**Product**
A floor-standing automatic power factor capacitor bank. It measures a plant's supply and switches capacitors in and out to offset the lagging current of the motors.

**Who needs it, and why**
Factories with many motors pay for reactive current and load their cables with it. Electrical contractors install the bank. Plant electricians service it.

**Output**
- 400 kvar at 400 V, 50 Hz, three-phase
- Follows the load in steps of no more than 60 kvar

**Size and mass**
- Within 900 wide, 600 deep and 1600 mm high, over handle and cable glands
- No more than 220 kg, lifted from above by crane

**Site**
- Indoors, up to 40 °C, IP20
- Air inside no more than 15 K above the room
- Fault current 25 kA behind the plant's fuses; impulse 6 kV

**Safety and service**
- Main switch worked from the front, off load, with no more than 250 N at the end of its handle
- OFF to IEC 60947-3: the handle reaches OFF and takes a padlock (6 mm shackle) only with all poles open
- The door opens only with the supply switched off, and to at least 90 degrees
- A failed step comes out at the front in a lift of no more than 25 kg

**Must fit**
- Feeder from above: two 185 mm² cores a phase and one earth core, M12 lugs on the phases
- The plant's current transformer, 5 A
- Concrete floor, M10 anchors
- Fuses NH00 to IEC 60269, which plants stock
- Controller opening in the door to IEC 61554, size 96

**Volume**
600 a year

**Design reasoning**

**What 400 kvar asks for**

The bank draws 400,000 / (√3 × 400) = 577 A. Four steps of 100 kvar would miss the 60 kvar limit. Sixteen of 25 kvar would double the contactors. I take eight steps of 50 kvar, 72 A each, with two 25 kvar cans per step. Each step has three NH00 fuses of 125 A and a capacitor contactor, whose leading contacts charge the cans through resistance wire before the main contacts close.

**Sixteen cans in a shallow cabinet**

A can is 116 mm across. Sixteen on one level, six across and three deep at 132 pitch, take 380 mm of depth. The handle adds about 85. That leaves 135 of the 600 limit, less than the 142 a contactor needs in front of them, and a rear can could be reached only past the front ones. Four levels of four cans fit a shell 800 wide, 450 deep and 1400 high.

Cans and gear could be screwed to fixed plates, but a failed can at the back would then mean stripping the gear in front of it. Instead each level is a sliding tray with two complete steps. Cans weigh 8.7 kg, contactors 2.4, tray and panel about 5.5, and fuses, bases, links and cable less than 4: at most some 21 kg a tray. Trays sit at 250 pitch, which leaves 29 mm between a can's terminal block and the stud ends of the tray above.

**Getting the heat out**

I estimate 640 W of losses. Holding 15 K needs 640 / (1206 × 15) = 0.035 m³/s, or 127 m³/h. Natural draught gives roughly 0.3 Pa over the cabinet's height. Through 0.026 m² of side slots that moves about 40 m³/h, so fans are needed.

Two 120 mm fans stand at the top, each blowing through a closed plenum to the side slots. Air enters by 200 door louvres and rises through slotted trays. I expect about 220 m³/h, which gives 9 K.

**Copper that stays put in a fault**

The three bars are 38.1 × 9.5 mm copper. Beside the uppermost step tap the section is 263 mm², so 577 A gives 2.2 A/mm².

A 25 kA fault peaks at about 52.5 kA. With bars at 70 pitch, 2×10⁻⁷ × 52,500² / 0.07 = 7.9 kN/m, or 2 kN for each 250 mm between supports. Posts alone would take that as bending at the end of their 40 mm height. A grooved glass-laminate comb at each rail ties the bars together, so that the forces between phases close within it.

**A switch that must not stop halfway**

A handle geared straight to the contacts would be simpler, but a slow hand could leave them half engaged. I use an over-centre spring on a crank of 45 mm radius. The hand winds it to dead centre and the spring does the rest.

The spring rises from 580 N at ON to 965 N at dead centre. Its torque on the crank peaks near 24 N m, and friction brings that to about 25. At 134 mm from the axis this is 187 N.

Each pole closes with eight sprung copper bridges across two fixed tips, all plated with silver-graphite. Friction of the greased contacts is about 400 N. Over 19 mm of overlap that is at most 7.6 J, and the spring gives about 10 J toward OFF. The slider moves 28 mm and opens two gaps of about 9 mm a pole.

If the spring breaks, the handle still drives the slider nearly 27 mm. If a pole welds, the crank's roller meets the slider's fork and stops the handle about 53 degrees from ON. It cannot reach the padlock position.

A bought switch would do the electrical job. Building our own leaves its type tests to us.

**A door that obeys the switch**

An electric door lock would lose its supply at OFF, because the control circuit is fed from behind the switch. The interlock is therefore mechanical. A pin across the switch shaft lies between the door and a keyhole plate fixed behind it, and lines up with the opening only when the switch is open. The coupling in the handle has 45 degrees of lost motion, so the hand feels little of the spring's snap. It also lets the handle turn back 27 degrees from OFF to a door detent, where the pin clears the coupling's lips. A padlocked handle cannot turn back, so it keeps the door shut too.

The tab on the lever lifts at OFF, bares a 7 mm padlock hole and pushes a pin into a mild steel plate.

The feeder's terminals stay live at OFF. A polycarbonate shroud and a steel back box them in, with barriers between the phases.

A clear guard covers the front of each tray. If it ended below the can studs of the tray above, a 23 mm strip would let fingers in while the cans are still charged. It therefore rises to 8 mm under that tray and folds back 15 mm, so that a push cannot widen the gap. This takes 101 cm² from the air's way in, and three more rows of 8 mm slots give back 114.

**Pieces and processes at 600 a year**

- Shell: 1.52 mm steel, laser cut, folded, spot welded, then powder coated. This needs no tooling and takes changes easily.
- Door: 200 louvres make 120,000 a year, which justifies a press tool. Each stroke raises one louvre, and the edges are folded afterwards on a press brake.
- Rack and trays: galvanised sheet, laser cut and folded, with holes at 25 pitch in the uprights.
- Fuse bases: 4,800 a year, moulded in flame-retardant glass-filled polyamide. Walls need draft and even thickness.
- Isolator shells: moulded BMC, which stands arc heat and does not soften.
- Crank hub, spring rod and pillars: turned steel. The hub is weldable mild steel because the crank arms are welded to it.
- Guards and shrouds: clear polycarbonate, so that parts can be inspected with the covers on.

Cans, contactors, fuses, fans, breakers, transformer, post insulators and glands are bought.

**Putting it together**

The shell is welded and coated, then the uprights are riveted in. Runners, lifting brackets, bar rails and bars follow. The isolator and control gear are built on their plate outside the cabinet and bolted in as one unit, then the fans go in.

Trays are wired on the bench and fitted from the bottom up. Each bay's feed cables go on the bars while the bay is empty. Afterwards a tray's wiring parts at the front, at six fuse bolts and two coil plugs. The isolator's shrouds follow the last tray, and the guards go on after them, since the top guard stands 15 mm into the way of the lower shroud. To take a tray out, its own guard and the one below come off first, because the lower guard stands 6 mm into the path of the can studs.

The door is hung open and its hinge arms are set until coupling and shaft line up. Back and gland plate close the cabinet.

**Check against the brief**

- Output: met, 16 × 25 = 400 kvar. Steps: met, 50 kvar.
- Size: met. 803 wide over rivets, about 540 deep with the padlock tab lifted, 1445 high over the glands.
- Mass: met by estimate, 190 kg, on four M10 eye-bolt points. To be weighed.
- IP20: met by size. Louvres open 4.5 mm, side slots 2.5, the gap behind the door 3, all too narrow for the 12 mm test finger.
- Room up to 40 °C: not shown. With 15 K on top the air inside is at 55 °C, and the ratings of cans, contactors, fuses, breakers and controller at that heat have to be checked before release.
- Air 15 K above the room: to be tested; 9 K expected.
- 25 kA and 6 kV: to be tested.
- Handle force: met by calculation, 187 N.
- OFF and padlock: met by geometry; the IEC 60947-3 tests are to be done.
- Door: met. It opens 100 degrees, only with the switch open.
- Step removal: met by estimate, about 21 kg.
- Feeder: met, six M40 glands for the phases and one for earth, with M12 terminal bolts. Current transformer: met, on shorting terminals.
- Anchors: met, four 13 mm holes for M10. NH00 fuses: met, the clips take their 6 mm blades. Controller opening: met, 92.4 mm where IEC 61554 allows 92 to 92.8.

Weak spots, all accepted but the first and the last:
- The switch relies on contact grease. Dry contacts can use up the spring's reserve and stop the slider partway, where they burn. Bridges and tips are therefore plated with silver-graphite, which slides without grease. The present spring must still be shown to move them dry before release.
- The open door clears a sliding tray by only 3.8 mm.
- There is no plinth and the door ends 2 mm above the underside, so a rough floor needs packing.
- About 20 slots a side lie outside the plenum and let some room air in at the top.
- With the door open, the space above the top tray guard is open to hands, so the wait for the cans to discharge still matters. Protection against fingers is missed there. A cover has to be worked out that lets the air up to the fans and clears the feed cables, the door's wiring and the switch. It must be in place before the heat test and release, and the model doesn't have it yet. At both ends of every tray guard a 19 mm strip beside the door opening's edge also lets fingers in. The guards must be widened to close it, likewise before the heat test and release.

design.py (build123d, millimetres) builds the pieces and their assembly, and ends with product, the parts list, where each made piece names the folder of its shop programs. Its other words: bodies: what moves as one, the first standing still; joins: how the copies of a body hold; joints: a tree, each at 0 in the pose drawn; after: joints that move first; holds_by: the pair that keeps a setting, or hand, or load; stops: copies that meet at the end of a range; loops: pins that close a linkage; followers: pushed along until they touch; springs: their two ends; order: each copy with the way it comes from, and how far; show: about six seconds of the product at work; comes_out: pulls right out; along: threaded on before the wire is fixed; pushed: stays until it is moved on; bends: pressed aside as the other moves; yearly: how many are made in a year; spec: the ratings, loads, sizes and flows of such a product; drives: what moves each axis; tools: tool points with their payload; harnesses: wires and cables with their ends, holds and runs, cut to length. Part 1 of 5:

FILE: design.py
"""Automatic power factor capacitor bank: 400 kvar at 400 V, 50 Hz, in eight steps on four trays."""

import math
from functools import cache

from build123d import *


# ---- Stock
SKIN, RACK, PLATE = 1.52, 1.9, 3.04  # sheet gauges; every inside bend radius is one thickness
DRAFT = 1  # degrees, on mouldings
CLEAR = {3: 3.4, 4: 4.5, 5: 5.5, 6: 6.6, 8: 9, 10: 11, 12: 13.5}  # clearance holes
PILOT = {3.5: 2.8, 4.2: 3.3, 4.8: 3.8, 6.3: 4.9}  # holes for tapping screws
RIVET_HOLE, COATED_RIVET_HOLE = 4.9, 5.1
CLINCH_HOLE = {4: 5.4, 6: 8.7, 8: 10.5, 10: 14, 12: 17}

# ---- Cabinet: the door's face is y = 0
WIDTH, DEPTH, HEIGHT = 800, 450, 1400
INNER_X = WIDTH / 2 - SKIN
BODY_Y = 28  # front of the shell
BACK_Y = DEPTH - SKIN
RACK_X = 355  # half the clear opening
SILL, SILL_CUT, LAP = 30, 18, 14  # flanges of roof and floor: at the ends, in the doorway, at the sides
SLOT_W, SLOT_L, SLOT_PITCH, SLOT_ROW = 2.5, 38, 10, 43
SLOTS, SLOT_ROWS = 35, 4
VENT_Y, VENT_Z = 232, 1300
RIVET_Y, RIVET_Z = 430, [120 + 205 * k for k in range(7)]
ANCHORS = [(s * x, y) for s in (-1, 1) for x, y in ((280, 85), (240, 370))]  # under wide slots of the trays, and behind the trays
ENTRY_X, ENTRY_Y, ENTRY_W, ENTRY_D = -35, 351, 300, 124  # cable entry in the roof
ENTRY_SCREWS = [(k * ENTRY_W / 2, s * (ENTRY_D / 2 + 10)) for k in (-1, 0, 1) for s in (-1, 1)]
GLAND_ROW = 28
CAGE_HOLE, CAGE_CLEAR = 9.7, 15  # the door screws' cage nuts: square hole in roof and floor, round one in the jamb

# ---- Door
DOOR_DEEP, DOOR_LIFT, DOOR_EAR, DOOR_OPEN = 25, 2, 1.2, 100
LOUVRE_L, LOUVRE_W, LOUVRE_H, LOUVRE_END = 75, 17, 6, 40
LOUVRE_COLUMNS, LOUVRE_ROWS, LOUVRE_PITCH, LOUVRE_STEP, LOUVRE_Z = 8, 25, 97, 21, 53
DOOR_SCREW_X, DOOR_SCREW_IN = 384, 15
SPACER_HOLE, SPACER_SPIGOT, SPACER_BORE, SPACER_FLANGE, SPACER_WAIST = 9, 8.9, 7.5, 2, 12
DOOR_SCREWS = [(DOOR_SCREW_X, HEIGHT - DOOR_SCREW_IN), (DOOR_SCREW_X, DOOR_SCREW_IN)]
HINGE_X, HINGE_Y, HINGE_Z = -392, 13, (250, 725, 1175)  # concealed lift-off hinges; the open door clears the trays
HINGE_PIN, HINGE_EYE, HINGE_T, WASHER_T = 6, 6, 4.76, 1.6
HINGE_SCREWS, HINGE_HOLE = (-25, -50), 9  # the door is set up to 1.35 each way, until its coupling is in line with the shaft
PIN_COLLAR, PIN_COLLAR_H, PIN_TIP, PIN_TIGHT = 9.5, 2, 13, 0.04
STAY_PIVOT, STAY_PIN, STAY_DROP = (-192, 14), (-95, 76), 20  # the slotted stay that stops the door: on the door, under the roof
STAY_W, STAY_BUSH, STAY_ROOM, STAY_COLLAR = 22, 12, 3.5, 2
STAY_SHUT = Vector(STAY_PIN) - STAY_PIVOT
STAY_OPEN = Vector(STAY_PIN) - (HINGE_X, HINGE_Y) - (Vector(STAY_PIVOT) - (HINGE_X, HINGE_Y)).rotate(Axis.Z, -DOOR_OPEN)  # it pulls 134 from the hinges
DOOR_STUD, WALL_STUD = (-330, 1100), (130, 1110)  # M6, for the door's earth lead: x, z on the door; y, z on the left wall
WALL_BOND, BACK_BOND = (240, 1060), (-170, 925)  # M10, for the 50 mm2 leads from the earth bar
STUD_FOOT, STUD_NUT, LUG_T = 1, {6: 5.2, 10: 8.4}, {6: 1, 10: 3}  # the earth lugs lie between two nuts
LUG_SEAT = {d: STUD_FOOT + nut for d, nut in STUD_NUT.items()}
DOOR_TIES, WALL_TIES = [(-315, z) for z in (1265, 1190)], [(y, 1170) for y in (180, 235)]  # cable tie mounts

# ---- Controller, IEC 61554 size 96; z runs out of the door's face
METER_X, METER_Z = -242, 1255
BEZEL, BEZEL_H, CUTOUT, METER_WALL = 96, 17, 92.4, 2
FASCIA, FASCIA_T = 88, 1
WINDOW_W, WINDOW_H, WINDOW_Y = 72, 56, 3.5
KEY_D, KEY_Y, KEY_X, KEY_TRAVEL = 11, -33.5, [15 * k for k in range(-2, 3)], 0.25
KEY_PLAY = 0.5  # between a key's brim and the bezel, so that no tolerance holds a switch down
CASE, CASE_DEEP, CASE_LIP = 91.6, 45, 4
BOARD, BOARD_T = 85, 1.6
DISPLAY_BOARD_Z, BOARD_GAP = 5.9, 30
POWER_BOARD_Z = DISPLAY_BOARD_Z - BOARD_GAP - BOARD_T
BOARD_TOP = DISPLAY_BOARD_Z + BOARD_T
BOARD_SCREWS = [(x, y) for x in (-38.5, 38.5) for y in (-38.5, 38.5)]
WELL_W, WELL_FLOOR, WELLS = 8.6, 2, [(x, y) for x in (-39, 39) for y in (-39, 39)]  # take the screws' heads
SWITCH_H = 5
PLUG_PITCH, PLUG_H, PLUG_Y, PLUG_SEAT = 5.08, 17, 34, POWER_BOARD_Z - 11  # plug-in terminals
OUTPUT_NETS = [*[f"Step {k + 1}" for k in range(8)], "Fans"]
INPUT_NETS = ["230 V control", "0 V", None, None, "L1 control", None, "L2 control", None, "CT k", "CT l"]  # blank poles part the circuits
OUTPUTS, INPUTS = len(OUTPUT_NETS), len(INPUT_NETS)
LINK_AT = (-13, -1)  # the flat cable between the boards
LINK_NETS = [*[f"RELAY{k + 1}" for k in range(OUTPUTS)], "GND", "U1", "U2", "CURRENT", "HEAT", "GND", "+3V3"]
STIRRUP_W, STIRRUP_SCREW, STIRRUP_GAP, STIRRUP_SEAT = 20, 28, 0.3, -CASE_DEEP - 8

# ---- Handle; z runs out of the door's face
HANDLE_X, HANDLE_Z, HANDLE_TURN = 173, 1219, 90  # from ON to OFF
LOST_MOTION, HANDLE_LEAD = 45, 12
DOOR_FREE = 63  # a pull on the door at OFF eases the handle back toward this detent, unless it is padlocked
ROSE_D, ROSE_H, ROSE_SCREW, HANDLE_WALL = 90, 15, 34, 3
NECK_R, TIP_R, LEVER_L = 21, 15.5, 134
NECK_Z, GRIP_Z, CROWN_Z, TIP_Z = ROSE_H + 0.3, 42, 70, 61
TAB_W, TAB_END, TAB_NOSE, TAB_FLOOR, TAB_UNDER, TAB_SWING = 11, -42, 20.5, 50, 56, 20
TAB_PIVOT = (2, 62)
SHOULDER_HOLE, SHOULDER_HOLE_DEEP = 2.5, 5  # small hole in the lever's left shoulder
SHOULDER_HOLE_AT = Rot(0, 0, 135) * Pos(NECK_R, 0, 59) * Rot(0, -90, 0)
TAB_PIN, TAB_EYE, PADLOCK_D, PADLOCK_AT = 3, 3.1, 7, (TAB_END + 9, TAB_PIVOT[1] + 1)
LOCK_Y, LOCK_D, LOCK_HEAD, LOCK_SEAT, LOCK_HEAD_Z = 14.5, 5, 7, 30, 42.5  # padlocking pin
LOCK_PLATE_D, LOCK_PLATE_Z, LOCK_KEY_D, LOCK_KEY_ANGLE = 40, ROSE_H - PLATE, 7, 31
BALL_D, DETENT_HOLE, DETENTS = 6, 4.2, (0, DOOR_FREE, HANDLE_TURN)
BALL_Z = ROSE_H + math.sqrt(BALL_D**2 - DETENT_HOLE**2) / 2
COUPLING_D, COUPLING_HEAD, COUPLING_SQUARE, COUPLING_BACK = 19, 31.75, 12.7, 35
COUPLING_SHOULDER, COUPLING_NECK, COUPLING_TOP, COUPLING_THREAD = -SKIN - 0.2, NECK_Z - 0.1, TAB_FLOOR - HANDLE_WALL, 10
SOCKET_D, SOCKET_FLOOR, SOCKET_LEAD = 17.5, -14, 2.5  # centres the shaft's tip before the cross pin arrives
CROSS_PIN_D, CROSS_PIN_L, CROSS_PIN_Y = 5, 28, 27
DOG_W, DOG_H, DOG_NECK, DOG_LEAD = 14.6, 6.5, 8.6, 2  # the coupling's slot, as wide as the lost motion takes
DOG_LIP, DOG_ANGLE = -CROSS_PIN_Y - CROSS_PIN_D / 2, LOST_MOTION / 2 - HANDLE_LEAD
DOG_FLOOR = DOG_LIP + DOG_H
STOP_PIN_D, STOP_PIN_L, STOP_PIN_Z = 6, 55, -9
STOP_PIN = Pos(0, 0, STOP_PIN_Z) * Rot(0, 0, -HANDLE_TURN / 2) * Rot(0, 90, 0)
KEYHOLE_Y, KEYHOLE_LEG = COUPLING_BACK + 0.5, 21

# ---- Rack
GRID = 25
UPRIGHT_L, UPRIGHT_LEG, UPRIGHT_SIDE = 1330, 45, 30
WEB_ROW_X, RACK_ROW = 368, 25  # the rows of holes in web and leg
FRONT_Y = BODY_Y + SKIN
RACK_Y = (FRONT_Y + RACK_ROW, BACK_Y - RACK_ROW)
RACK_MID, RACK_SPAN = sum(RACK_Y) / 2, RACK_Y[1] - RACK_Y[0]
UPRIGHT_FIXINGS = (100, 400, 750, 1050, 1350)
BACK_SCREWS = [(s * WEB_ROW_X, z) for s in (-1, 1) for z in UPRIGHT_FIXINGS]
SILL_SCREWS = (-180, 180)
RUNNER_H, RUNNER_LEDGE, RUNNER_LIP = 30, 24, 15
TRAY_STOP = (9.5, 109)  # a screw in the lip meets the tray's rear rim after 200; from the runner's web and middle
RUNNER_Z = [50 + 250 * k for k in range(4)]
RAIL_Y, RAIL_H, RAIL_END, RAIL_BOLTS = 405, 55, 438, (-GRID / 2, GRID / 2)
RAIL_Z = [z + 62.5 for z in RUNNER_Z]
MEMBER_GAP, MEMBER_SLOT, BRACKET_X = 5, 12.6, 332  # rails and switch plate end short of the right upright; slots on their brackets take up 3 each way
COIL_TIES, COIL_EXIT = (295, 150), 186  # the coil looms run along the side walls, clear of the trays
DUCT_X, DUCT_W, DUCT_H, DUCT_Z, DUCT_L = 300, 25, 40, 90, 945
LIFT_X, LIFT_T, LIFT_W, LIFT_BOLTS = 377, 4.76, 40, (1325, 1350)  # brackets for M10 eye bolts

# ---- Busbars
BAR_W, BAR_T, POLE_PITCH = 38.1, 9.525, 70
PHASE_X = (-POLE_PITCH, 0, POLE_PITCH)
POST_H, POST_D = 40, 40
BAR_Y = RAIL_Y - POST_H - BAR_T  # front face
BAR_END = 20  # DIN 43673 form 1: one hole, so far from the end
TAP_UP, CONTROL_TAP_Z = (185, 212), 945  # bolts for the left and right step, above the tray; bolts for the control supply
EARTH_X, EARTH_W = -142, 25.4
TIE_L, TIE_W, TIE_T, TIE_GROOVE, TIE_DEEP = 204, 30, 15.875, BAR_W + 0.2, 6  # combs that take the 2 kN between the phases in a short circuit

# ---- Trays; heights are from the tray's top face
TRAY_Z = [z - RUNNER_H / 2 + 2 * RACK for z in RUNNER_Z]
TRAY_X, TRAY_FRONT, TRAY_REAR, TRAY_RIM, TRAY_EAR = 352.5, BODY_Y - RACK, 335, 25, 375
EAR_UP = RUNNER_H / 2 - 2 * RACK
CAN_D, CAN_H, CAN_X, CAN_Y, CAN_STUD = 116, 175, (-280, -148, 148, 280), 270, 16
CAN_BLOCK, CAN_POLE = (48, 30, 30), 15
PANEL_Y, PANEL_X, PANEL_H, PANEL_FOOT, PANEL_LIP, PANEL_RIM = 180, 312, 172, 24, 24, 12
PANEL_SCREWS = [(x, PANEL_Y + 14) for x in (-214, 0, 214)]
LIP_Y, LIP_SCREW_X = BODY_Y, 325
GUARD_T, GUARD_X, GUARD_Z, GUARD_SCREW_Z = 3, 336, (25, 240), (45, 150)  # the guard ends 8 under the tray above
GUARD_FOLD, GUARD_R = 18, 5
DEVICE_Z = 100
FUSE_X, FUSE_POLE, FUSE_BASE_L, FUSE_BASE_H, FUSE_WALL = 56, 35, 128, 20, 2.5
FUSE_POLES = (-FUSE_POLE, 0, FUSE_POLE)
BLADE_L, BLADE_T, BLADE_H = 78.5, 6, 15  # IEC 60269 NH00
CLIP_GAP, FUSE_TERMINAL = 56.5, 50  # IEC 60269 NH00 base
TERMINAL_INSERT = (10.5, 12.7, 14, 1.5)  # M8: across, long; its flange
LEAF_T, CLIP_W, CLIP_L, CLIP_SCREW, BLADE_UP = 0.76, 20, 12, 22, 21
CLIP_T = 2 * LEAF_T  # two leaves, so that the copper bends to no more than 160 MPa
CLIP_TOP, JAW_Y, CLIP_FOOT = FUSE_BASE_H + CLIP_T, (CLIP_GAP / 2, CLIP_GAP / 2 + CLIP_L), (CLIP_SCREW - 5, FUSE_TERMINAL + 9.5)
JAW_OPEN, JAW_SPRING_T = 5.6, 1.9
LEAF_SET, JAW_SET = 1.5, 2.5  # degrees that leaves and spring close further without the blade: 3.4 open at rest, 120 N a jaw on the blade
FUSE_DECK = FUSE_BASE_H - JAW_SPRING_T - 0.1
CONTACTOR_X, CONTACTOR_W, CONTACTOR_H, CONTACTOR_D, CONTACTOR_POLE = 214, 75, 114, 108, 24
CONTACTOR_SCREWS = [(-29, 63), (29, -63)]
CONTACTOR_FOOT, MOUTH_Z, MOUTH_DEEP, AUX_H, ARMATURE_TRAVEL = 5, 50, 14, 28, 6
COIL_X, COIL_Z = (-12, 12), 16  # terminals A1 and A2
COIL_SOCKET, COIL_SOCKET_SIZE, COIL_SOCKET_FOOT = (281, 152), (12.2, 18, 22), 3  # where each step's coil is unplugged from the front
COIL_SOCKET_SCREWS, COIL_SOCKET_WIRE = [(-11.5, 0), (11.5, 0)], 8
LINK_T, LINK_W, LINK_Z, LINK_STEP = 1.9, 16, 16, 24

# ---- Isolator; x as the product's, y upward from the slider's axis, z out of the switch plate
# The handle winds the toggle spring up to dead centre; near there the crank's roller meets the slider's fork.
# The spring throws the crank ahead of the hand through all the rest of its way; the contacts make 20 degrees on, or break 18 on.
SWITCH_Z, SWITCH_PLATE_Y, SWITCH_BOLTS = 1118, (-68, 127), (-43, 107)  # the feeder's bolts lie 200 under the roof
SHELL_X, SHELL_Y, SHELL_H, SHELL_R, SHELL_WALL, SIDE_WALL, END_WALL = 118, 60, 44, 5, 4, 8, 14
SHELL_RIM = SHELL_H - 0.1  # the shells close on the terminals, not on each other
SWITCH_Y = BAR_Y - BAR_T / 2 + SHELL_H  # front of the switch plate
NOTCH_Y, NOTCH_D = SHELL_Y - END_WALL / 2, 9.525  # a notch in each edge keys a terminal to the end wall
SHELL_BOLTS = [((k - 1.5) * POLE_PITCH, s * NOTCH_Y) for k in range(4) for s in (-1, 1)]
PARTITION_X = [x + 42 for x in PHASE_X[:2]]
TIP_W, TIP_Y, SHOULDER_Y, TERMINAL_END = 25.4, 12, 40, 102
TIP_ROOT, TIP_LEAD, TIP_EDGE, TERMINAL_BOLT = 5, 0.5, TIP_W - BAR_W / 2, TERMINAL_END - BAR_END
BRIDGE_W, BRIDGE_L, BRIDGE_T, BRIDGE_RAMP = 4.76, 52, 11.112, (1.5, 0.45)  # eight bridges a pole: 6.6 kA each at the peak of 25 kA, on 56 N a contact
BRIDGE_GAP, BRIDGE_X = 0.1, -3  # the closed bridges' middle from that of their pole
BRIDGE_PITCH, CONTACT_SPRING_L, CONTACT_WASHER = 2 * (BRIDGE_W + BRIDGE_GAP), 14.5, 0.8
ARC_X, ARC_Y, ARC_H = (10, 13.5, 17), (14, 34), SHELL_H - SHELL_WALL
SLIDER_W, SLIDER_T, THROW = 22, 14.5, 28  # two breaks of 9 a pole
SEAT_W, SEAT_Z, SEATS = 2 * BRIDGE_PITCH, BAR_T / 2 - 0.25, [(x + BRIDGE_X, 0) for x in PHASE_X]  # the bridges' seats in the slider
BRIDGES = [(x + s * BRIDGE_PITCH / 2, 0) for x, _ in SEATS for s in (-1, 1)]
BUFFER_L, BUFFER_W, BUFFER_T, BUFFER_Y = 25, 14, 12, 27  # 85 Shore A; a pair stops slider and crank, 6 J, within 4
SLIDER_ROOT = 3.4
SLIDER_STOPS = (-SHELL_X - THROW - BUFFER_T, SHELL_X + BUFFER_T)
AXIS_Y = HANDLE_Z - SWITCH_Z
CRANK_R, CRANK_PIN, CRANK_PIN_L, CRANK_T, CRANK_HALF, ROLLER_D, ROLLER_L = 45, 10, 60, 4.76, 11, 16, 20
CRANK_TURN, OVERRUN = 80, 8  # between the buffers; the pillars catch the crank so much further on
DEAD_CENTRE = 44  # from ON: 13 J close the contacts up to a friction of 0.35, and 10 J open them
SWING, DROP = math.sin(math.radians(CRANK_TURN / 2)), math.cos(math.radians(CRANK_TURN / 2))  # the crank's way at rest, across and down
SQUEEZE = CRANK_R * (math.sin(math.radians(CRANK_TURN / 2 + OVERRUN)) - SWING)  # of the buffers, with the crank on a pillar
PIN_AT = (HANDLE_X - CRANK_R * SWING, AXIS_Y - CRANK_R * DROP)
FORK_W = ROLLER_D + 2 * CRANK_R * SWING - THROW
CRANK_ARM_Z = (28, 81.3)
HUB_D, JOURNAL_D, HUB_TOP, SET_SCREW_Z = 25.4, 22, 109, 101
HUB_BORE, HUB_BORE_Z = 16.5, 77  # clears the broach below the square
SHAFT, SHAFT_TIP_Y, SHAFT_L, SHAFT_LEAD = 11.112, 17, 320, 2
HUB_SQUARE = SHAFT + 0.1
MECH_H, MECH_X, MECH_Y = 88, 48, (-63, 120)
TRUNNION_R, TRUNNION_D, TRUNNION_BAR, TRUNNION_FLAT, TRUNNION_SEAT = 150, 10, 31.75, 9, 30
TRUNNION_AT = tuple(Vector(0, -TRUNNION_R).rotate(Axis.Z, DEAD_CENTRE - CRANK_TURN / 2) + (HANDLE_X, AXIS_Y))[:2]
ROD_Z, ROD_D, ROD_L, ROD_HEAD, ROD_HEAD_D, ROD_EYE = 67, 12, 140, 10, 28, CRANK_PIN + 0.1
SHOULDERS = (PLATE + 0.15, MECH_H - 0.15)  # of hub and trunnion, between the plates
ROD_SPAN = math.dist(PIN_AT, TRUNNION_AT)
ROD_ANGLE = math.degrees(math.asin((TRUNNION_AT[0] - PIN_AT[0]) / ROD_SPAN))
TOGGLE_SPRING_L = ROD_SPAN - ROD_HEAD - TRUNNION_FLAT
PILLAR_D, PILLAR_BORE, PILLAR_SPIGOT, SPIGOT_L, STOP_R = 15.875, 6.2, 8.5, 2.7, 28
STOP_AT = Vector(CRANK_HALF + PILLAR_D / 2, -STOP_R).rotate(Axis.Z, CRANK_TURN / 2 + OVERRUN)
PILLARS = [(HANDLE_X + s * STOP_AT.X, AXIS_Y + STOP_AT.Y) for s in (-1, 1)] + [(HANDLE_X + s * 37, -52) for s in (-1, 1)]
SHROUD_X, SHROUD_T, SHROUD_FOOT = 104, 2, 20
SHROUD_Y, BARRIER_END = (SHELL_Y + 1, HEIGHT - SILL_CUT - 2 - SWITCH_Z), 195  # the line shroud ends 100 above the feeder's lugs
SHROUD_SCREWS = [(s * (SHROUD_X + SHROUD_FOOT / 2), y) for y in (110, 200) for s in (-1, 1)]
SHROUD_LEAD, SHROUD_LEAN = 45, 15  # the top of the shroud's back leans away from the feeder's cores
BAR_Z = (RAIL_Z[0] - 25, SWITCH_Z - TERMINAL_BOLT + BAR_END)

# ---- Coil springs: wire, outside diameter, active coils, free length
TOGGLE_SPRING = (4.5, 28, 14, 128)  # 580 N at ON, 965 N at dead centre: 25 N m at the handle
CONTACT_SPRING = (1.8, 9, 4.5, 18)  # 223 N, which a washer shares between two bridges on each face
LOCK_SPRING = (0.55, 6.8, 7, 18)  # 3 N
DETENT_SPRING = (0.9, 5.8, 20, 40)  # 35 N: the detent holds 0.5 N m
DETENT_SEAT = BALL_Z + math.sqrt(BALL_D**2 - (DETENT_SPRING[1] - 2 * DETENT_SPRING[0]) ** 2) / 2

# ---- Control gear on the switch plate, and fans
DIN_X, DIN_L, DIN_W, DIN_H, DIN_SCREW = -263, 176, 35, 7.5, 62.5  # IEC 60715 top hat rail
MOUTH, BREAKER_POLE, TERMINAL_POLE, CT_POLE = 4, 17.8, 6.2, 8.2  # depth of a wire's entry; widths on the rail
BREAKER, TERMINAL, CT_TERMINAL = (85, 68, 45, 44), (47.7, 42, 33.4, 31.5), (72, 46, 40, 34)  # height, depth, nose, shoulder
TRUNK_X, TRUNK_Y, SWITCH_PLATE_RIM = (-190, 0, 190), 415, 40  # cable ties on the plate's flanges
SHROUD_BACK_SCREWS = [(s * 95, SWITCH_Y - TRUNK_Y) for s in (-1, 1)]
TRANSFORMER_X, GEAR_Y = 290, 45
TRANSFORMER_SCREWS = [(x, y) for x in (-38, 38) for y in (-35, 35)]
EARTH_BOLTS, EARTH_BONDS, EARTH_BAR_Y = (-18, 18, 48), (-52, -100), (-113, 113)  # M6, the last for the 0 V; M10 for shell and back
EARTH_LUGS = [EARTH_BAR_Y[1] - e for e in (12.5, 42.5)]  # DIN 43673 bar end 25
FAN, FAN_T, FAN_PITCH, FAN_BORE, FAN_HUB, FAN_FLANGE, FAN_GUARD_T = 120, 38, 105, 115, 64, 5, 1.6
FAN_SCREWS = [(x * FAN_PITCH / 2, y * FAN_PITCH / 2) for x in (-1, 1) for y in (-1, 1)]
PLENUM_L, PLENUM_H, PLENUM_DEEP = 310, 171, INNER_X - RACK_X - 0.3  # it reaches the wall, and comes out in front of the switch plate
FAN_PLATE_Z = (-1.5 * GRID, -GRID / 2)  # from the fan's axis
FAN_PLATE_SCREWS = [(s * RACK_SPAN / 2, z) for s in (-1, 1) for z in FAN_PLATE_Z]

ADD, CUT = Mode.ADD, Mode.SUBTRACT
UP = (Align.CENTER, Align.CENTER, Align.MIN)
X, Y, Z = Vector(1, 0, 0), Vector(0, 1, 0), Vector(0, 0, 1)


# ---- Features: each works on the piece that is being built
def across(axis, at):
    """The sketch plane square to an axis; its coordinates are (y, z), (x, z) or (x, y)."""
    return {"X": Plane.YZ.offset(at), "Y": Plane.XZ.offset(-at), "Z": Plane.XY.offset(at)}[axis]


def push(sketch, axis, start, end, mode=ADD, taper=0):
    """Extrudes a sketch from start to end; a positive taper narrows it on the way."""
    way = {"X": X, "Y": Y, "Z": Z}[axis] * math.copysign(1, end - start)
    extrude([f if f.normal_at().dot(way) > 0 else -f for f in sketch.faces()], abs(end - start), dir=way, taper=taper, mode=mode)


def rounds(points, d, start, end, axis="Z", mode=ADD, taper=0):
    with BuildSketch(across(axis, start)) as circles:
        with Locations(*points):
            Circle(d / 2)
    push(circles.sketch, axis, start, end, mode, taper)


def holes(points, d, start, end, axis="Z", taper=0):
    rounds(points, d, start, end, axis, CUT, taper)


def pads(points, w, h, start, end, axis="Z", mode=ADD, r=0, taper=0):
    with BuildSketch(across(axis, start)) as shapes:
        with Locations(*points):
            RectangleRounded(w, h, r) if r else Rectangle(w, h)
    push(shapes.sketch, axis, start, end, mode, taper)


def hexagons(points, flats, start, end, mode=ADD, taper=0):
    with BuildSketch(across("Z", start)) as shapes:
        with Locations(*points):
            RegularPolygon(flats / 2, 6, major_radius=False)
    push(shapes.sketch, "Z", start, end, mode, taper)


def block(x0, x1, y0, y1, z0, z1, mode=ADD):
    pads([((x0 + x1) / 2, (y0 + y1) / 2)], abs(x1 - x0), abs(y1 - y0), z0, z1, mode=mode)


def outline(plane, corners):
    """A closed sketch through corners (u, v) or (u, v, radius)."""
    with BuildSketch(plane) as shape:
        Polygon(*[c[:2] for c in corners], align=None)
        for u, v, r in (c for c in corners if len(c) > 2):
            fillet(shape.vertices().sort_by_distance((u, v, 0))[0], r)
    return shape.sketch


def prism(corners, start, end, axis="Z", mode=ADD):
    push(outline(across(axis, start), corners), axis, start, end, mode)


def turned(corners, mode=ADD):
    """Revolves (radius, z) corners about Z."""
    revolve(outline(Plane.XZ, corners).faces(), Axis.Z, mode=mode)


def drilled(d, start, end):
    """A blind hole on the axis that ends in the point of a 140 degree drill."""
    turned([(0, start), (d / 2, start), (d / 2, end), (0, end + math.copysign(d / 2 * math.tan(math.radians(20)), end - start))], CUT)


def blend(z, r):
    """Rounds the inside corners of a moulding that lie at this height."""
    fillet([e for e in edges().filter_by(Plane.XY).filter_by_position(Axis.Z, z - 0.01, z + 0.01) if e.is_interior], r)


def flange(a, b, out, up, height, t, ears=0):
    """A square bend and its leg on the outer corner line a to b. The web ends 2 t short of that line; ears widen the leg at both ends."""
    a, b = Vector(a), Vector(b)
    along = (b - a).normalized()
    with BuildSketch(Plane(a, out, out.cross(up))) as bend:
        with Locations((-2 * t, 2 * t)):
            Circle(2 * t)
            Circle(t, mode=CUT)
        Rectangle(2 * t, 2 * t, align=(Align.MAX, Align.MIN), mode=Mode.INTERSECT)
    extrude(bend.sketch, (b - a).length, dir=along)
    leg = outline(Plane(a - along * ears, out, out.cross(up)), [(-t, 2 * t), (0, 2 * t), (0, height), (-t, height)])
    extrude(leg, (b - a).length + 2 * ears, dir=along)


def pan(x0, x1, y0, y1, t, left=0, right=0, near=0, far=0, up=Z, ears=0):
    """A sheet with its outer face on z = 0 and flanges of these heights; the sizes are outside ones."""
    a, b, c, d = x0 + 2 * t * bool(left), x1 - 2 * t * bool(right), y0 + 2 * t * bool(near), y1 - 2 * t * bool(far)
    block(a, b, c, d, 0, t * up.Z)
    for start, end, out, height in (((x0, c), (x0, d), -X, left), ((x1, c), (x1, d), X, right), ((a, y0), (b, y0), -Y, near), ((a, y1), (b, y1), Y, far)):
        if height:
            flange(start, end, out, up, height, t, ears)


def strip(path, t, start, end, axis, r=None):
    """A bent strip whose middle line runs through path; r is the inside radius."""
    r, points, sides = r or t, [Vector(p) for p in path], ([], [])
    ways = [(b - a).normalized() for a, b in zip(points, points[1:])]
    for p, u, v in zip(points, ways[:1] + ways, ways + ways[-1:]):
        mitre, turn = Z.cross(u + v) * (t / 2 / (1 + u.dot(v))), u.cross(v).Z
        for s, side in zip((1, -1), sides):
            q = p + mitre * s
            side.append((q.X, q.Y, r if turn * s > 0 else r + t) if abs(turn) > 1e-6 else (q.X, q.Y))
    prism(sides[1] + sides[0][::-1], start, end, axis)


O = [(0, 0)]


# ---- Shell
@cache
def make_left_wall():
    """The outer face is x = 0."""
    row = WIDTH / 2 - WEB_ROW_X
    with BuildPart() as wall:
        block(0, SKIN, BODY_Y + 2 * SKIN, DEPTH, 0, HEIGHT)
        flange((0, BODY_Y, 0), (0, BODY_Y, HEIGHT), -Y, X, WIDTH / 2 - RACK_X, SKIN)  # door jamb
        holes([(row, z) for z in UPRIGHT_FIXINGS], COATED_RIVET_HOLE, BODY_Y, FRONT_Y, "Y")
        holes([(row, z) for z in RUNNER_Z + [z + dz for z in HINGE_Z for dz in HINGE_SCREWS]], CLEAR[6], BODY_Y, FRONT_Y, "Y")
        holes([(WIDTH / 2 - x, z) for x, z in DOOR_SCREWS], CAGE_CLEAR, BODY_Y, FRONT_Y, "Y")
        holes([(RIVET_Y, z) for z in RIVET_Z], COATED_RIVET_HOLE, 0, SKIN, "X")
        with BuildSketch(Plane.YZ):
            with Locations((VENT_Y, VENT_Z)):
                with GridLocations(SLOT_PITCH, SLOT_ROW, SLOTS, SLOT_ROWS):
                    SlotOverall(SLOT_L, SLOT_W, rotation=90)
        extrude(amount=SKIN, mode=CUT)
    return wall.part


def make_right_wall():
    """The same blank, folded the other way"""
    left = make_left_wall()
    with BuildPart() as wall:
        mirror(left, Plane.YZ)
    return wall.part


def end_pan(up):
    """What roof and floor share: flanges that lap inside the walls, the door screw's nut and the back's screws."""
    set_back = 2 * SKIN
    pan(-INNER_X + set_back, INNER_X - set_back, FRONT_Y, BACK_Y, SKIN, near=SILL, far=SILL, up=up)
    for s in (-1, 1):
        flange((s * INNER_X, FRONT_Y + set_back), (s * INNER_X, BACK_Y - set_back), X * s, up, LAP, SKIN)
    pads([(DOOR_SCREW_X, DOOR_SCREW_IN * up.Z)], CAGE_HOLE, CAGE_HOLE, FRONT_Y, FRONT_Y + SKIN, "Y", CUT)
    holes([(x, DOOR_SCREW_IN * up.Z) for x in SILL_SCREWS], PILOT[6.3], BACK_Y - SKIN, BACK_Y, "Y")
    block(-RACK_X, RACK_X, FRONT_Y, FRONT_Y + SKIN, SILL_CUT * up.Z, SILL * up.Z, CUT)


def make_floor():
    with BuildPart() as floor:
        end_pan(Z)
        holes(ANCHORS, 13, 0, SKIN)
    return floor.part


def make_roof():
    with BuildPart() as roof:
        end_pan(-Z)
        holes([(s * LIFT_X, y) for s in (-1, 1) for y in RACK_Y], 12, -SKIN, 0)  # for eye bolts
        pads([(ENTRY_X, ENTRY_Y)], ENTRY_W, ENTRY_D, -SKIN, 0, mode=CUT, r=6)
        holes([(ENTRY_X + x, ENTRY_Y + y) for x, y in ENTRY_SCREWS], PILOT[4.8], -SKIN, 0)
    return roof.part


def back_screws():
    return BACK_SCREWS + [(x, z) for x in SILL_SCREWS for _, z in DOOR_SCREWS]


def make_back():
    with BuildPart() as back:
        pads([(0, HEIGHT / 2)], 2 * INNER_X - 1, HEIGHT - 1, 0, SKIN, r=2)
        holes(back_screws(), 7, 0, SKIN)
    return back.part


def feeder_glands():
    return [(x - ENTRY_X, s * GLAND_ROW) for x in PHASE_X for s in (-1, 1)] + [(EARTH_X - ENTRY_X, GLAND_ROW)]


def make_gland_plate():
    """Aluminium, so that single cores pass no steel ring"""
    with BuildPart() as plate:
        pads(O, ENTRY_W + 40, ENTRY_D + 40, 0, PLATE, r=6)
        holes(ENTRY_SCREWS, CLEAR[5], 0, PLATE)
        holes(feeder_glands(), 40.3, 0, PLATE)  # gland hole M40, for two cores of 185 mm2 a phase
        holes([(EARTH_X - ENTRY_X, -GLAND_ROW)], 16.3, 0, PLATE)  # gland hole M16
    return plate.part


# ---- Door: its face is z = 0 and y is the height
def louvre_hood(under=0):
    """An arched hood with round ends, or the room that lies so far under it."""
    arch = (LOUVRE_W**2 + LOUVRE_H**2) / (2 * LOUVRE_H)
    half, foot = LOUVRE_L / 2 - LOUVRE_W, LOUVRE_W - under * math.tan(math.radians(LOUVRE_END / 2))
    with BuildPart() as hood:
        end = outline(across("X", -half), [(0, -under), (foot, -under), (foot - (LOUVRE_H + 1) / math.tan(math.radians(LOUVRE_END)), LOUVRE_H + 1 - under), (0, LOUVRE_H + 1 - under)])
        revolve(end.faces(), Axis((-half, 0, 0), Z), 90)
        push(end, "X", -half, 0)
        mirror(about=Plane.YZ)
        rounds([(-0.2, LOUVRE_H - arch)], 2 * (arch - under), -LOUVRE_L, LOUVRE_L, "X", Mode.INTERSECT)
    return hood.part


def louvre_places():
    """The middle of each louvre's cut edge."""
    return [((i - (LOUVRE_COLUMNS - 1) / 2) * LOUVRE_PITCH, LOUVRE_Z + k * LOUVRE_STEP) for i in range(LOUVRE_COLUMNS) for k in range(LOUVRE_ROWS)]


def door_pan():
    with BuildPart() as door:
        pan(-WIDTH / 2, WIDTH / 2, DOOR_LIFT, HEIGHT, SKIN, *[DOOR_DEEP] * 4, up=-Z, ears=DOOR_EAR)
        pads([(METER_X, METER_Z)], CUTOUT, CUTOUT, -SKIN, 0, mode=CUT)  # IEC 61554 cut-out 92
        holes([(HANDLE_X, HANDLE_Z)], COUPLING_D + 1, -SKIN, 0)
        holes([(HANDLE_X, HANDLE_Z + s * ROSE_SCREW) for s in (-1, 1)], CLEAR[4], -SKIN, 0)
        holes(DOOR_SCREWS, SPACER_HOLE, -SKIN, 0)
    return door.part


def make_door():
    leaf, hood, room = door_pan(), louvre_hood(), louvre_hood(SKIN)
    with BuildPart() as door:
        add(leaf)
        with Locations(*louvre_places()):
            add(hood)
            add(room, mode=CUT)
    return door.part


def make_door_spacer():
    bore, spigot, waist, end = SPACER_BORE / 2, SPACER_SPIGOT / 2, SPACER_WAIST / 2, BODY_Y - SKIN
    collar = [(9.5, 0), (9.5, SPACER_FLANGE), (waist, SPACER_FLANGE)]
    with BuildPart() as spacer:  # takes the door screw's pull
        turned([(bore, -SKIN), (spigot, -SKIN), (spigot, 0), *collar, *[(r, end - z) for r, z in collar[::-1]], (bore, end)])
    return spacer.part


def make_hinge_arm():
    """On the hinge's axis, its top at z = 0. The neck clears the door's edge for 18 degrees past the stay's stop"""
    jamb, row, front = BODY_Y - HINGE_Y, -WEB_ROW_X - HINGE_X, SKIN + 1 - HINGE_Y
    x0, x1, root = row - 9, row + 13, jamb - 2 * HINGE_T
    with BuildPart() as arm:
        prism([(0, -HINGE_EYE), (5, front, 4), (x1, front, 6), (x1, root), (x0, root), (x0, 0, 1), (0, 0)], -HINGE_T, 0)
        rounds(O, 2 * HINGE_EYE, -HINGE_T, 0)
        flange((x0, jamb), (x1, jamb), Y, -Z, 10 - HINGE_SCREWS[1], HINGE_T)
        holes(O, HINGE_PIN, -HINGE_T, 0)
        holes([(row, z) for z in HINGE_SCREWS], HINGE_HOLE, jamb - HINGE_T, jamb, "Y")
    return arm.part


def make_hinge_lug():
    """Welded into the corner of the door; a jig holds the three on one rod, at their heights from the door's top"""
    side, face = -INNER_X - HINGE_X, SKIN - HINGE_Y
    with BuildPart() as lug:
        prism([(side + 2, face), (20, face), (20, face + 4), (4, 9, 3), (side, 9), (side, face + 2)], 0, PLATE)
        holes(O, HINGE_PIN, 0, PLATE)
    return lug.part


def make_hinge_pin():
    """Pressed into the arm; the door's lug drops over its point onto the collar"""
    r, seat, collar = HINGE_PIN / 2 - 0.1, (HINGE_PIN + PIN_TIGHT) / 2, PIN_COLLAR / 2
    with BuildPart() as pin:
        turned([(0, -HINGE_T - 1), (seat - 0.3, -HINGE_T - 1), (seat, -HINGE_T), (seat, 0), (collar, 0), (collar, PIN_COLLAR_H), (r, PIN_COLLAR_H), (r, PIN_TIP - 5), (r - 1.5, PIN_TIP), (0, PIN_TIP)])
    return pin.part


def make_door_stay():
    """Pivots on the door; the end of its slot meets the roof's bush at full opening"""
    near, far = STAY_SHUT.length - 4, STAY_OPEN.length - 0.2
    with BuildPart() as stay:
        with BuildSketch():
            SlotCenterPoint((far / 2, 0), (far + 0.5, 0), STAY_W)
            SlotCenterPoint(((near + far) / 2, 0), (far, 0), STAY_BUSH + 0.4, mode=CUT)
            Circle(STAY_BUSH / 2 + 0.15, mode=CUT)
        extrude(amount=PLATE)
    return stay.part


def make_stay_bracket():
    """A hat welded under the roof, or under the door's top flange and against its skin"""
    foot, crown, skin = -RACK / 2, RACK / 2 - STAY_DROP, SKIN - STAY_PIVOT[1]
    half = [(18, crown), (18, foot), (40, foot)]
    with BuildPart() as bracket:
        strip([(-x, z) for x, z in half[::-1]] + half, RACK, skin, DOOR_DEEP - STAY_PIVOT[1], "Y")
        block(-40, 40, skin, skin + 2, -5, 0, CUT)  # clears the door's fold
        holes(O, CLINCH_HOLE[6], -STAY_DROP, 0)
    return bracket.part


def make_stay_bush():
    with BuildPart() as bush:  # bolted hard to its bracket; the stay lies on the collar
        turned([(CLEAR[6] / 2, 0), (STAY_BUSH / 2, 0), (STAY_BUSH / 2, -STAY_ROOM), (9, -STAY_ROOM), (9, -STAY_ROOM - STAY_COLLAR), (CLEAR[6] / 2, -STAY_ROOM - STAY_COLLAR)])
    return bush.part


# ---- Handle
def lock_plate_outline(z, play=0):
    with BuildSketch(across("Z", z)) as shape:
        Circle(LOCK_PLATE_D / 2 + play)
        with PolarLocations(LOCK_PLATE_D / 2, 4, LOCK_KEY_ANGLE):
            Circle(LOCK_KEY_D / 2 - play, mode=CUT)
    return shape.sketch


def make_handle_base():
    screws, under, bed = [(0, s * ROSE_SCREW) for s in (-1, 1)], ROSE_H - HANDLE_WALL, LOCK_PLATE_Z - HANDLE_WALL
    with BuildPart() as base:
        turned([(0, 0), (ROSE_D / 2, 0), (ROSE_D / 2 - 0.05, 2.5), (ROSE_D / 2 - 1.5, ROSE_H, 3), (0, ROSE_H)])
        turned([(0, 0), (ROSE_D / 2 - HANDLE_WALL, 0), (ROSE_D / 2 - HANDLE_WALL - 1.2, under), (0, under)], CUT)
        rounds(O, LOCK_PLATE_D + 2 * HANDLE_WALL, under, bed, taper=DRAFT)
        rounds(O, COUPLING_D + 5, bed, 0, taper=DRAFT)
        rounds(screws, 9, under, 0, taper=DRAFT)
        for z in (under, bed):
            blend(z, 0.75)
        push(lock_plate_outline(LOCK_PLATE_Z, 0.1), "Z", LOCK_PLATE_Z, ROSE_H, CUT)
        holes(O, COUPLING_D + 0.5, 0, ROSE_H, taper=0.5)
        holes(screws, PILOT[4.2], 0, under, taper=0.5)
        holes([(-LOCK_Y, 0)], LOCK_D + 1, 0, ROSE_H, taper=0.5)  # clears the lock pin at OFF
    return base.part


def make_lock_plate():
    """Keyed into the base under the lever; takes the detent's ball, and the lock pin at OFF"""
    with BuildPart() as plate:
        push(lock_plate_outline(0), "Z", 0, PLATE)
        holes(O, COUPLING_D + 0.4, 0, PLATE)
        holes([(-LOCK_Y, 0)], LOCK_D + 0.3, 0, PLATE)
        holes([(LOCK_Y * math.sin(math.radians(a)), -LOCK_Y * math.cos(math.radians(a))) for a in DETENTS], DETENT_HOLE, 0, PLATE)
    return plate.part


def lever_form(wall=0):
    """The lever's crowned body, or the room that lies a wall inside it."""
    head, tip = NECK_R - wall, TIP_R - wall
    lean = (NECK_R - TIP_R) / LEVER_L
    side = math.sqrt(1 - lean * lean)
    with BuildPart() as form:
        with BuildSketch(Plane.XY.offset(NECK_Z)):
            with BuildLine():
                top = ThreePointArc((head * side, -head * lean), (0, head), (-head * side, -head * lean))
                end = ThreePointArc((-tip * side, -LEVER_L - tip * lean), (0, -LEVER_L - tip), (tip * side, -LEVER_L - tip * lean))
                Line(top @ 1, end @ 0)
                Line(end @ 1, top @ 0)
            make_face()
        extrude(amount=CROWN_Z)
        draft(form.faces().filter_by(Plane.XY, reverse=True), Plane.XY.offset(NECK_Z), 1.5)
        with BuildSketch(Plane.YZ):
            with BuildLine():
                reach = LEVER_L + TIP_R + 2
                crown = ThreePointArc((-reach, TIP_Z - wall), (0, CROWN_Z - wall), (reach, TIP_Z - wall))
                Polyline(crown @ 1, (reach, 0), (-reach, 0), crown @ 0)
            make_face()
        extrude(amount=2 * NECK_R, both=True, mode=Mode.INTERSECT)
        fillet(form.faces().sort_by(Axis.Z)[-1].edges(), 10 - wall)
    return form.part


def finger_room():
    with BuildPart() as room:
        prism([(-NECK_R, 0), (-NECK_R - 1, GRIP_Z, 12), (-2 * LEVER_L, GRIP_Z), (-2 * LEVER_L, 0)], -ROSE_D, ROSE_D, "X")
    return room.part


def lever_moulding():
    outside, inside, core, fingers = lever_form(), lever_form(HANDLE_WALL), lever_form(HANDLE_WALL / 2), finger_room()
    slot, under = TAB_W + 0.5, TAB_FLOOR - HANDLE_WALL
    with BuildPart() as ribs:  # trough for the tab, socket for the coupling, tubes for lock pin and detent
        pads([(0, TAB_END + 40)], slot + 2 * HANDLE_WALL + 0.8, 81 + 2 * HANDLE_WALL + 0.8, CROWN_Z, under, taper=DRAFT)
        pads(O, COUPLING_SQUARE + 6.5, COUPLING_SQUARE + 6.5, CROWN_Z, NECK_Z, taper=0.5)
        pads([(0, LOCK_Y + 1)], 11, 15, TAB_FLOOR, NECK_Z, taper=0.5)
        pads([(0, 1 - LOCK_Y)], 10.5, 11, TAB_FLOOR, NECK_Z, taper=0.5)
        pads([(0, 1.5 - NECK_R)], 3 * NECK_R, HANDLE_WALL + 0.5, CROWN_Z, NECK_Z, taper=0.5)
        add(core, mode=Mode.INTERSECT)
    with BuildPart() as lever:
        add(outside)
        add(inside, mode=CUT)
        add(ribs.part)
        add(fingers, mode=CUT)
        pads([(0, TAB_END + 40)], slot, 81, TAB_FLOOR, CROWN_Z + 1, mode=CUT, taper=-DRAFT)
        pads(O, COUPLING_SQUARE + 0.6, COUPLING_SQUARE + 0.6, NECK_Z, under, mode=CUT, taper=0.5)
        holes(O, CLEAR[4], under, TAB_FLOOR)
        holes([(0, -LOCK_Y)], BALL_D + 0.6, NECK_Z, under, taper=0.5)
        holes([(0, LOCK_Y)], LOCK_D + 0.45, NECK_Z, LOCK_SEAT, taper=0.5)
        holes([(0, LOCK_Y)], LOCK_HEAD + 0.7, TAB_FLOOR, LOCK_SEAT, taper=0.5)
    return lever.part


def make_handle_lever():
    moulding = lever_moulding()
    with BuildPart() as lever:
        add(moulding)
        holes([TAB_PIVOT], TAB_PIN, -NECK_R, NECK_R, "X")
        with Locations(SHOULDER_HOLE_AT):
            Cylinder(SHOULDER_HOLE / 2, SHOULDER_HOLE_DEEP, align=UP, mode=CUT)
    return lever.part


def make_padlock_tab():
    """The pointer; at OFF its end lifts, bares a padlock hole and drives the lock pin into the lock plate."""
    top = CROWN_Z + 1
    with BuildPart() as tab:
        prism([(TAB_END, top - 0.5, 2), (TAB_END + 3, TAB_FLOOR, 2), (-16, TAB_FLOOR), (-9, TAB_UNDER, 6), (TAB_NOSE, TAB_UNDER), (TAB_NOSE, top, 10.5)], -TAB_W / 2, TAB_W / 2, "X")
        holes([TAB_PIVOT], TAB_EYE, -TAB_W, TAB_W, "X")
        holes([PADLOCK_AT], PADLOCK_D, -TAB_W, TAB_W, "X")
    return tab.part


def make_lock_pin():
    r, head, low = LOCK_D / 2, LOCK_HEAD / 2, NECK_Z + 0.2
    with BuildPart() as pin:
        turned([(0, low), (r - 0.5, low), (r, low + 0.5), (r, LOCK_HEAD_Z), (head, LOCK_HEAD_Z), (head, TAB_UNDER, 2.5), (0, TAB_UNDER)])
    return pin.part


def dog_room():
    """Half of the coupling's slot: open beside the closing flank, under a lip with a 45 degree ramp beside the opening one."""
    flank, lip, back = DOG_W / 2, DOG_NECK / 2, -COUPLING_BACK
    with BuildPart() as room:
        prism([(flank, DOG_FLOOR), (flank, DOG_LIP), (lip, DOG_LIP + lip - flank), (lip, back + DOG_LEAD), (lip + DOG_LEAD, back),
               (-flank - DOG_LEAD, back), (-flank, back + DOG_LEAD), (-flank, DOG_FLOOR)], 0, COUPLING_HEAD, "Y")
    return room.part


def make_coupling():
    """Square in the lever. At OFF the shaft's cross pin lies behind the lips: their ramps turn a free handle aside, and a padlocked one holds the door shut"""
    r, head, socket, back, room = COUPLING_D / 2, COUPLING_HEAD / 2, SOCKET_D / 2, -COUPLING_BACK, dog_room()
    with BuildPart() as coupling:
        turned([(0, SOCKET_FLOOR), (socket, SOCKET_FLOOR), (socket, back + SOCKET_LEAD), (socket + SOCKET_LEAD, back), (head, back), (head, COUPLING_SHOULDER), (r, COUPLING_SHOULDER), (r, COUPLING_NECK), (0, COUPLING_NECK)])
        pads(O, COUPLING_SQUARE, COUPLING_SQUARE, COUPLING_NECK, COUPLING_TOP, r=1)
        with PolarLocations(0, 2, DOG_ANGLE):
            add(room, mode=CUT)
        with Locations(STOP_PIN):
            Cylinder(STOP_PIN_D / 2, 2 * COUPLING_HEAD, mode=CUT)
        holes(O, 4, COUPLING_TOP - COUPLING_THREAD, COUPLING_TOP)
        drilled(3.3, COUPLING_TOP, COUPLING_TOP - COUPLING_THREAD - 3)
    return coupling.part


def make_keyhole_plate():
    """The cross pin passes it only with the isolator open; both ends of the stop pin meet the edges of its legs at ON and at OFF"""
    foot, crown, leg, half_turn = -SKIN - PLATE / 2, -KEYHOLE_Y - PLATE / 2, KEYHOLE_LEG, math.radians(HANDLE_TURN / 2)
    edge = ((leg - PLATE / 2) * math.cos(half_turn) - STOP_PIN_D / 2) / math.sin(half_turn)
    with BuildPart() as plate:
        strip([(-42, foot), (-leg, foot), (-leg, crown), (leg, crown), (leg, foot), (42, foot)], PLATE, -edge, edge, "X")
        pads(O, 46, 2 * leg - 3 * PLATE, -KEYHOLE_Y, -KEYHOLE_Y - PLATE, r=5)
        with BuildSketch(across("Z", crown)):
            Circle(10)
            RectangleRounded(2 * CROSS_PIN_D, CROSS_PIN_L + 6, 2, rotation=CRANK_TURN)
        extrude(amount=PLATE, both=True, mode=CUT)
        holes([(0, s * ROSE_SCREW) for s in (-1, 1)], CLEAR[4], -SKIN - PLATE, 0)
    return plate.part


# ---- Controller
def keys():
    return [(x, KEY_Y) for x in KEY_X]

def make_bezel():
    face = BEZEL_H - FASCIA_T
    under = face - METER_WALL
    with BuildPart() as bezel:
        pads(O, BEZEL, BEZEL, 0, BEZEL_H, r=2.5, taper=2)
        fillet(bezel.edges().group_by(Axis.Z)[-1], 1)
        pads(O, BEZEL - 2 * METER_WALL + 0.2, BEZEL - 2 * METER_WALL + 0.2, 0, under, mode=CUT, r=1.5, taper=2)
        pads(O, FASCIA + 0.4, FASCIA + 0.4, face, BEZEL_H, mode=CUT, r=1.5)
        rounds(BOARD_SCREWS, 6.6, under, BOARD_TOP, taper=DRAFT)
        blend(under, 0.5)
        holes(BOARD_SCREWS, 4, BOARD_TOP, under, taper=0.5)
        pads([(0, WINDOW_Y)], WINDOW_W + 3, WINDOW_H + 3, under, face, mode=CUT, r=0.5)
        holes(keys(), KEY_D + 0.5, under, face)
    return bezel.part


def make_fascia():
    with BuildPart() as fascia:
        pads(O, FASCIA, FASCIA, 0, FASCIA_T, r=1.5)
        pads([(0, WINDOW_Y)], WINDOW_W, WINDOW_H, 0, FASCIA_T, mode=CUT, r=1)
        holes(keys(), KEY_D + 1, 0, FASCIA_T)
    return fascia.part


def make_key():
    """Stands on its switch; the brim keeps it behind the bezel."""
    brim = BEZEL_H - FASCIA_T - METER_WALL - KEY_PLAY - BOARD_TOP - SWITCH_H
    with BuildPart() as key:
        turned([(0, 0), (KEY_D / 2 + 0.75, 0), (KEY_D / 2 + 0.75, brim), (KEY_D / 2, brim), (KEY_D / 2 - 0.1, 5.2, 0.6), (0, 5.2)])
        turned([(0.9, 0), (4, 0), (3.9, 3.2, 0.5), (1, 3.2, 0.5)], CUT)
    return key.part


def plug_notches():
    """Open to the case's edge, so that fingers and a screwdriver reach the plugs"""
    with BuildPart() as notches:
        for s, poles in ((1, OUTPUTS), (-1, INPUTS)):
            pads([(0, s * (PLUG_Y + PLUG_H / 2))], poles * PLUG_PITCH + 3, 2 * PLUG_H, -CASE_DEEP, PLUG_SEAT, r=1, taper=3)
    return notches.part


def make_controller_case():
    floor, inner, seat = METER_WALL - CASE_DEEP, CASE - 2 * METER_WALL, POWER_BOARD_Z
    bosses, notches = [(s * STIRRUP_SCREW, 0) for s in (-1, 1)], plug_notches()
    with BuildPart() as case:
        pads(O, CASE, CASE, CASE_LIP, -CASE_DEEP, r=3, taper=DRAFT)
        pads(O, inner, inner, CASE_LIP, floor, mode=CUT, r=1.5, taper=DRAFT)
        pads(BOARD_SCREWS, 11, 11, floor, seat, r=2.5, taper=0.5)
        rounds(bosses, 7.5, -CASE_DEEP, STIRRUP_SEAT, taper=DRAFT)
        for z in (floor, -CASE_DEEP):
            blend(z, 0.6)
        pads(WELLS, WELL_W, WELL_W, -CASE_DEEP, seat - WELL_FLOOR, mode=CUT, r=1.2, taper=0.5)
        holes(BOARD_SCREWS, CLEAR[3], seat - WELL_FLOOR, seat)
        holes(bosses, PILOT[3.5], STIRRUP_SEAT, -CASE_DEEP)
        add(notches, mode=CUT)
        pads([(6 * k, s * 17) for k in range(-6, 7) for s in (-1, 1)], 2, 9, -CASE_DEEP, floor, mode=CUT)  # air
    return case.part


def make_display_board():
    with BuildPart() as board:  # processor, display and keys
        pads(O, BOARD, BOARD, 0, BOARD_T, r=2)
        holes(BOARD_SCREWS, 3.2, 0, BOARD_T)
    return board.part


def make_power_board():
    with BuildPart() as board:  # supply, measuring inputs, relays and terminals
        pads(O, BOARD, BOARD, 0, BOARD_T, r=3)
        holes(BOARD_SCREWS, 3.2, 0, BOARD_T)
    return board.part


def make_stirrup():
    """Its legs bear on the door while two screws draw the case toward it"""
    half, back = BEZEL / 2 + 1.5, STIRRUP_SEAT - STIRRUP_GAP - SKIN / 2
    with BuildPart() as stirrup:
        strip([(-half, -SKIN), (-half, back), (half, back), (half, -SKIN)], SKIN, -STIRRUP_W / 2, STIRRUP_W / 2, "Y")
        holes([(s * STIRRUP_SCREW, 0) for s in (-1, 1)], 4, back - SKIN, back + SKIN)
    return stirrup.part


# ---- Rack
def make_upright():
    """A channel with holes at 25; the face that carries is x = 0, the web y = 0"""
    wide, half = INNER_X - RACK_X, UPRIGHT_L / 2
    levels = [k * GRID for k in range(-int(half // GRID), int(half // GRID) + 1)]
    with BuildPart() as upright:
        strip([(-RACK / 2, UPRIGHT_LEG), (-RACK / 2, RACK / 2), (RACK / 2 - wide, RACK / 2), (RACK / 2 - wide, UPRIGHT_SIDE)], RACK, -half, half, "Z")
        holes([(BACK_Y - RIVET_Y, s * (z - HEIGHT / 2)) for s in (-1, 1) for z in RIVET_Z], RIVET_HOLE, -wide, RACK - wide, "X")
        holes([(RACK_X - WEB_ROW_X, z) for z in levels], RIVET_HOLE, 0, RACK, "Y")
        holes([(RACK_ROW, z) for z in levels], CLEAR[6], -RACK, 0, "X")
        holes([(RACK_ROW, s * (VENT_Z + z - HEIGHT / 2)) for s in (-1, 1) for z in FAN_PLATE_Z], PILOT[6.3], -RACK, 0, "X")
    return upright.part


def make_runner():
    edge, half = (RUNNER_H - RACK) / 2, RACK_SPAN / 2
    with BuildPart() as runner:
        strip([(RUNNER_LIP, edge), (RACK / 2, edge), (RACK / 2, -edge), (RUNNER_LEDGE, -edge)], RACK, -half - 15, half + 15, "Y")
        holes([(-half, 0), (half, 0)], 6, 0, RACK, "X")
        holes([(TRAY_STOP[0], s * TRAY_STOP[1]) for s in (-1, 1)], PILOT[4.2], 0, RUNNER_H)
    return runner.part


def make_lifting_bracket():
    """Leads an eye bolt's pull from under the roof into the upright; x = 0 is the upright's face, z = 0 the roof's inside"""
    bolts = [(0, z + SKIN - HEIGHT) for z in LIFT_BOLTS]
    with BuildPart() as bracket:
        strip([(-LIFT_T / 2, bolts[0][1] - 11), (-LIFT_T / 2, -LIFT_T / 2), (LIFT_X - RACK_X + 17, -LIFT_T / 2)], LIFT_T, -LIFT_W / 2, LIFT_W / 2, "Y")
        holes(bolts, CLEAR[6], -LIFT_T, 0, "X")
        holes([(LIFT_X - RACK_X, 0)], CLINCH_HOLE[10], -LIFT_T, 0)
    return bracket.part


def cross_member(face, low, high, rim, bolts):
    """A channel that is bolted to the left upright by its flange, and to a bracket on the right one through slots."""
    pan(-RACK_X, RACK_X - MEMBER_GAP, low, high, RACK, RAIL_END - face, 0, rim, rim, up=-Z)
    holes([(y, face - RACK_Y[1]) for y in bolts], CLEAR[6], -RACK_X, RACK - RACK_X, "X")
    with BuildSketch() as slots:
        with Locations(*[(BRACKET_X, y) for y in bolts]):
            SlotOverall(MEMBER_SLOT, CLEAR[6])
    push(slots.sketch, "Z", 0, -RACK, CUT)
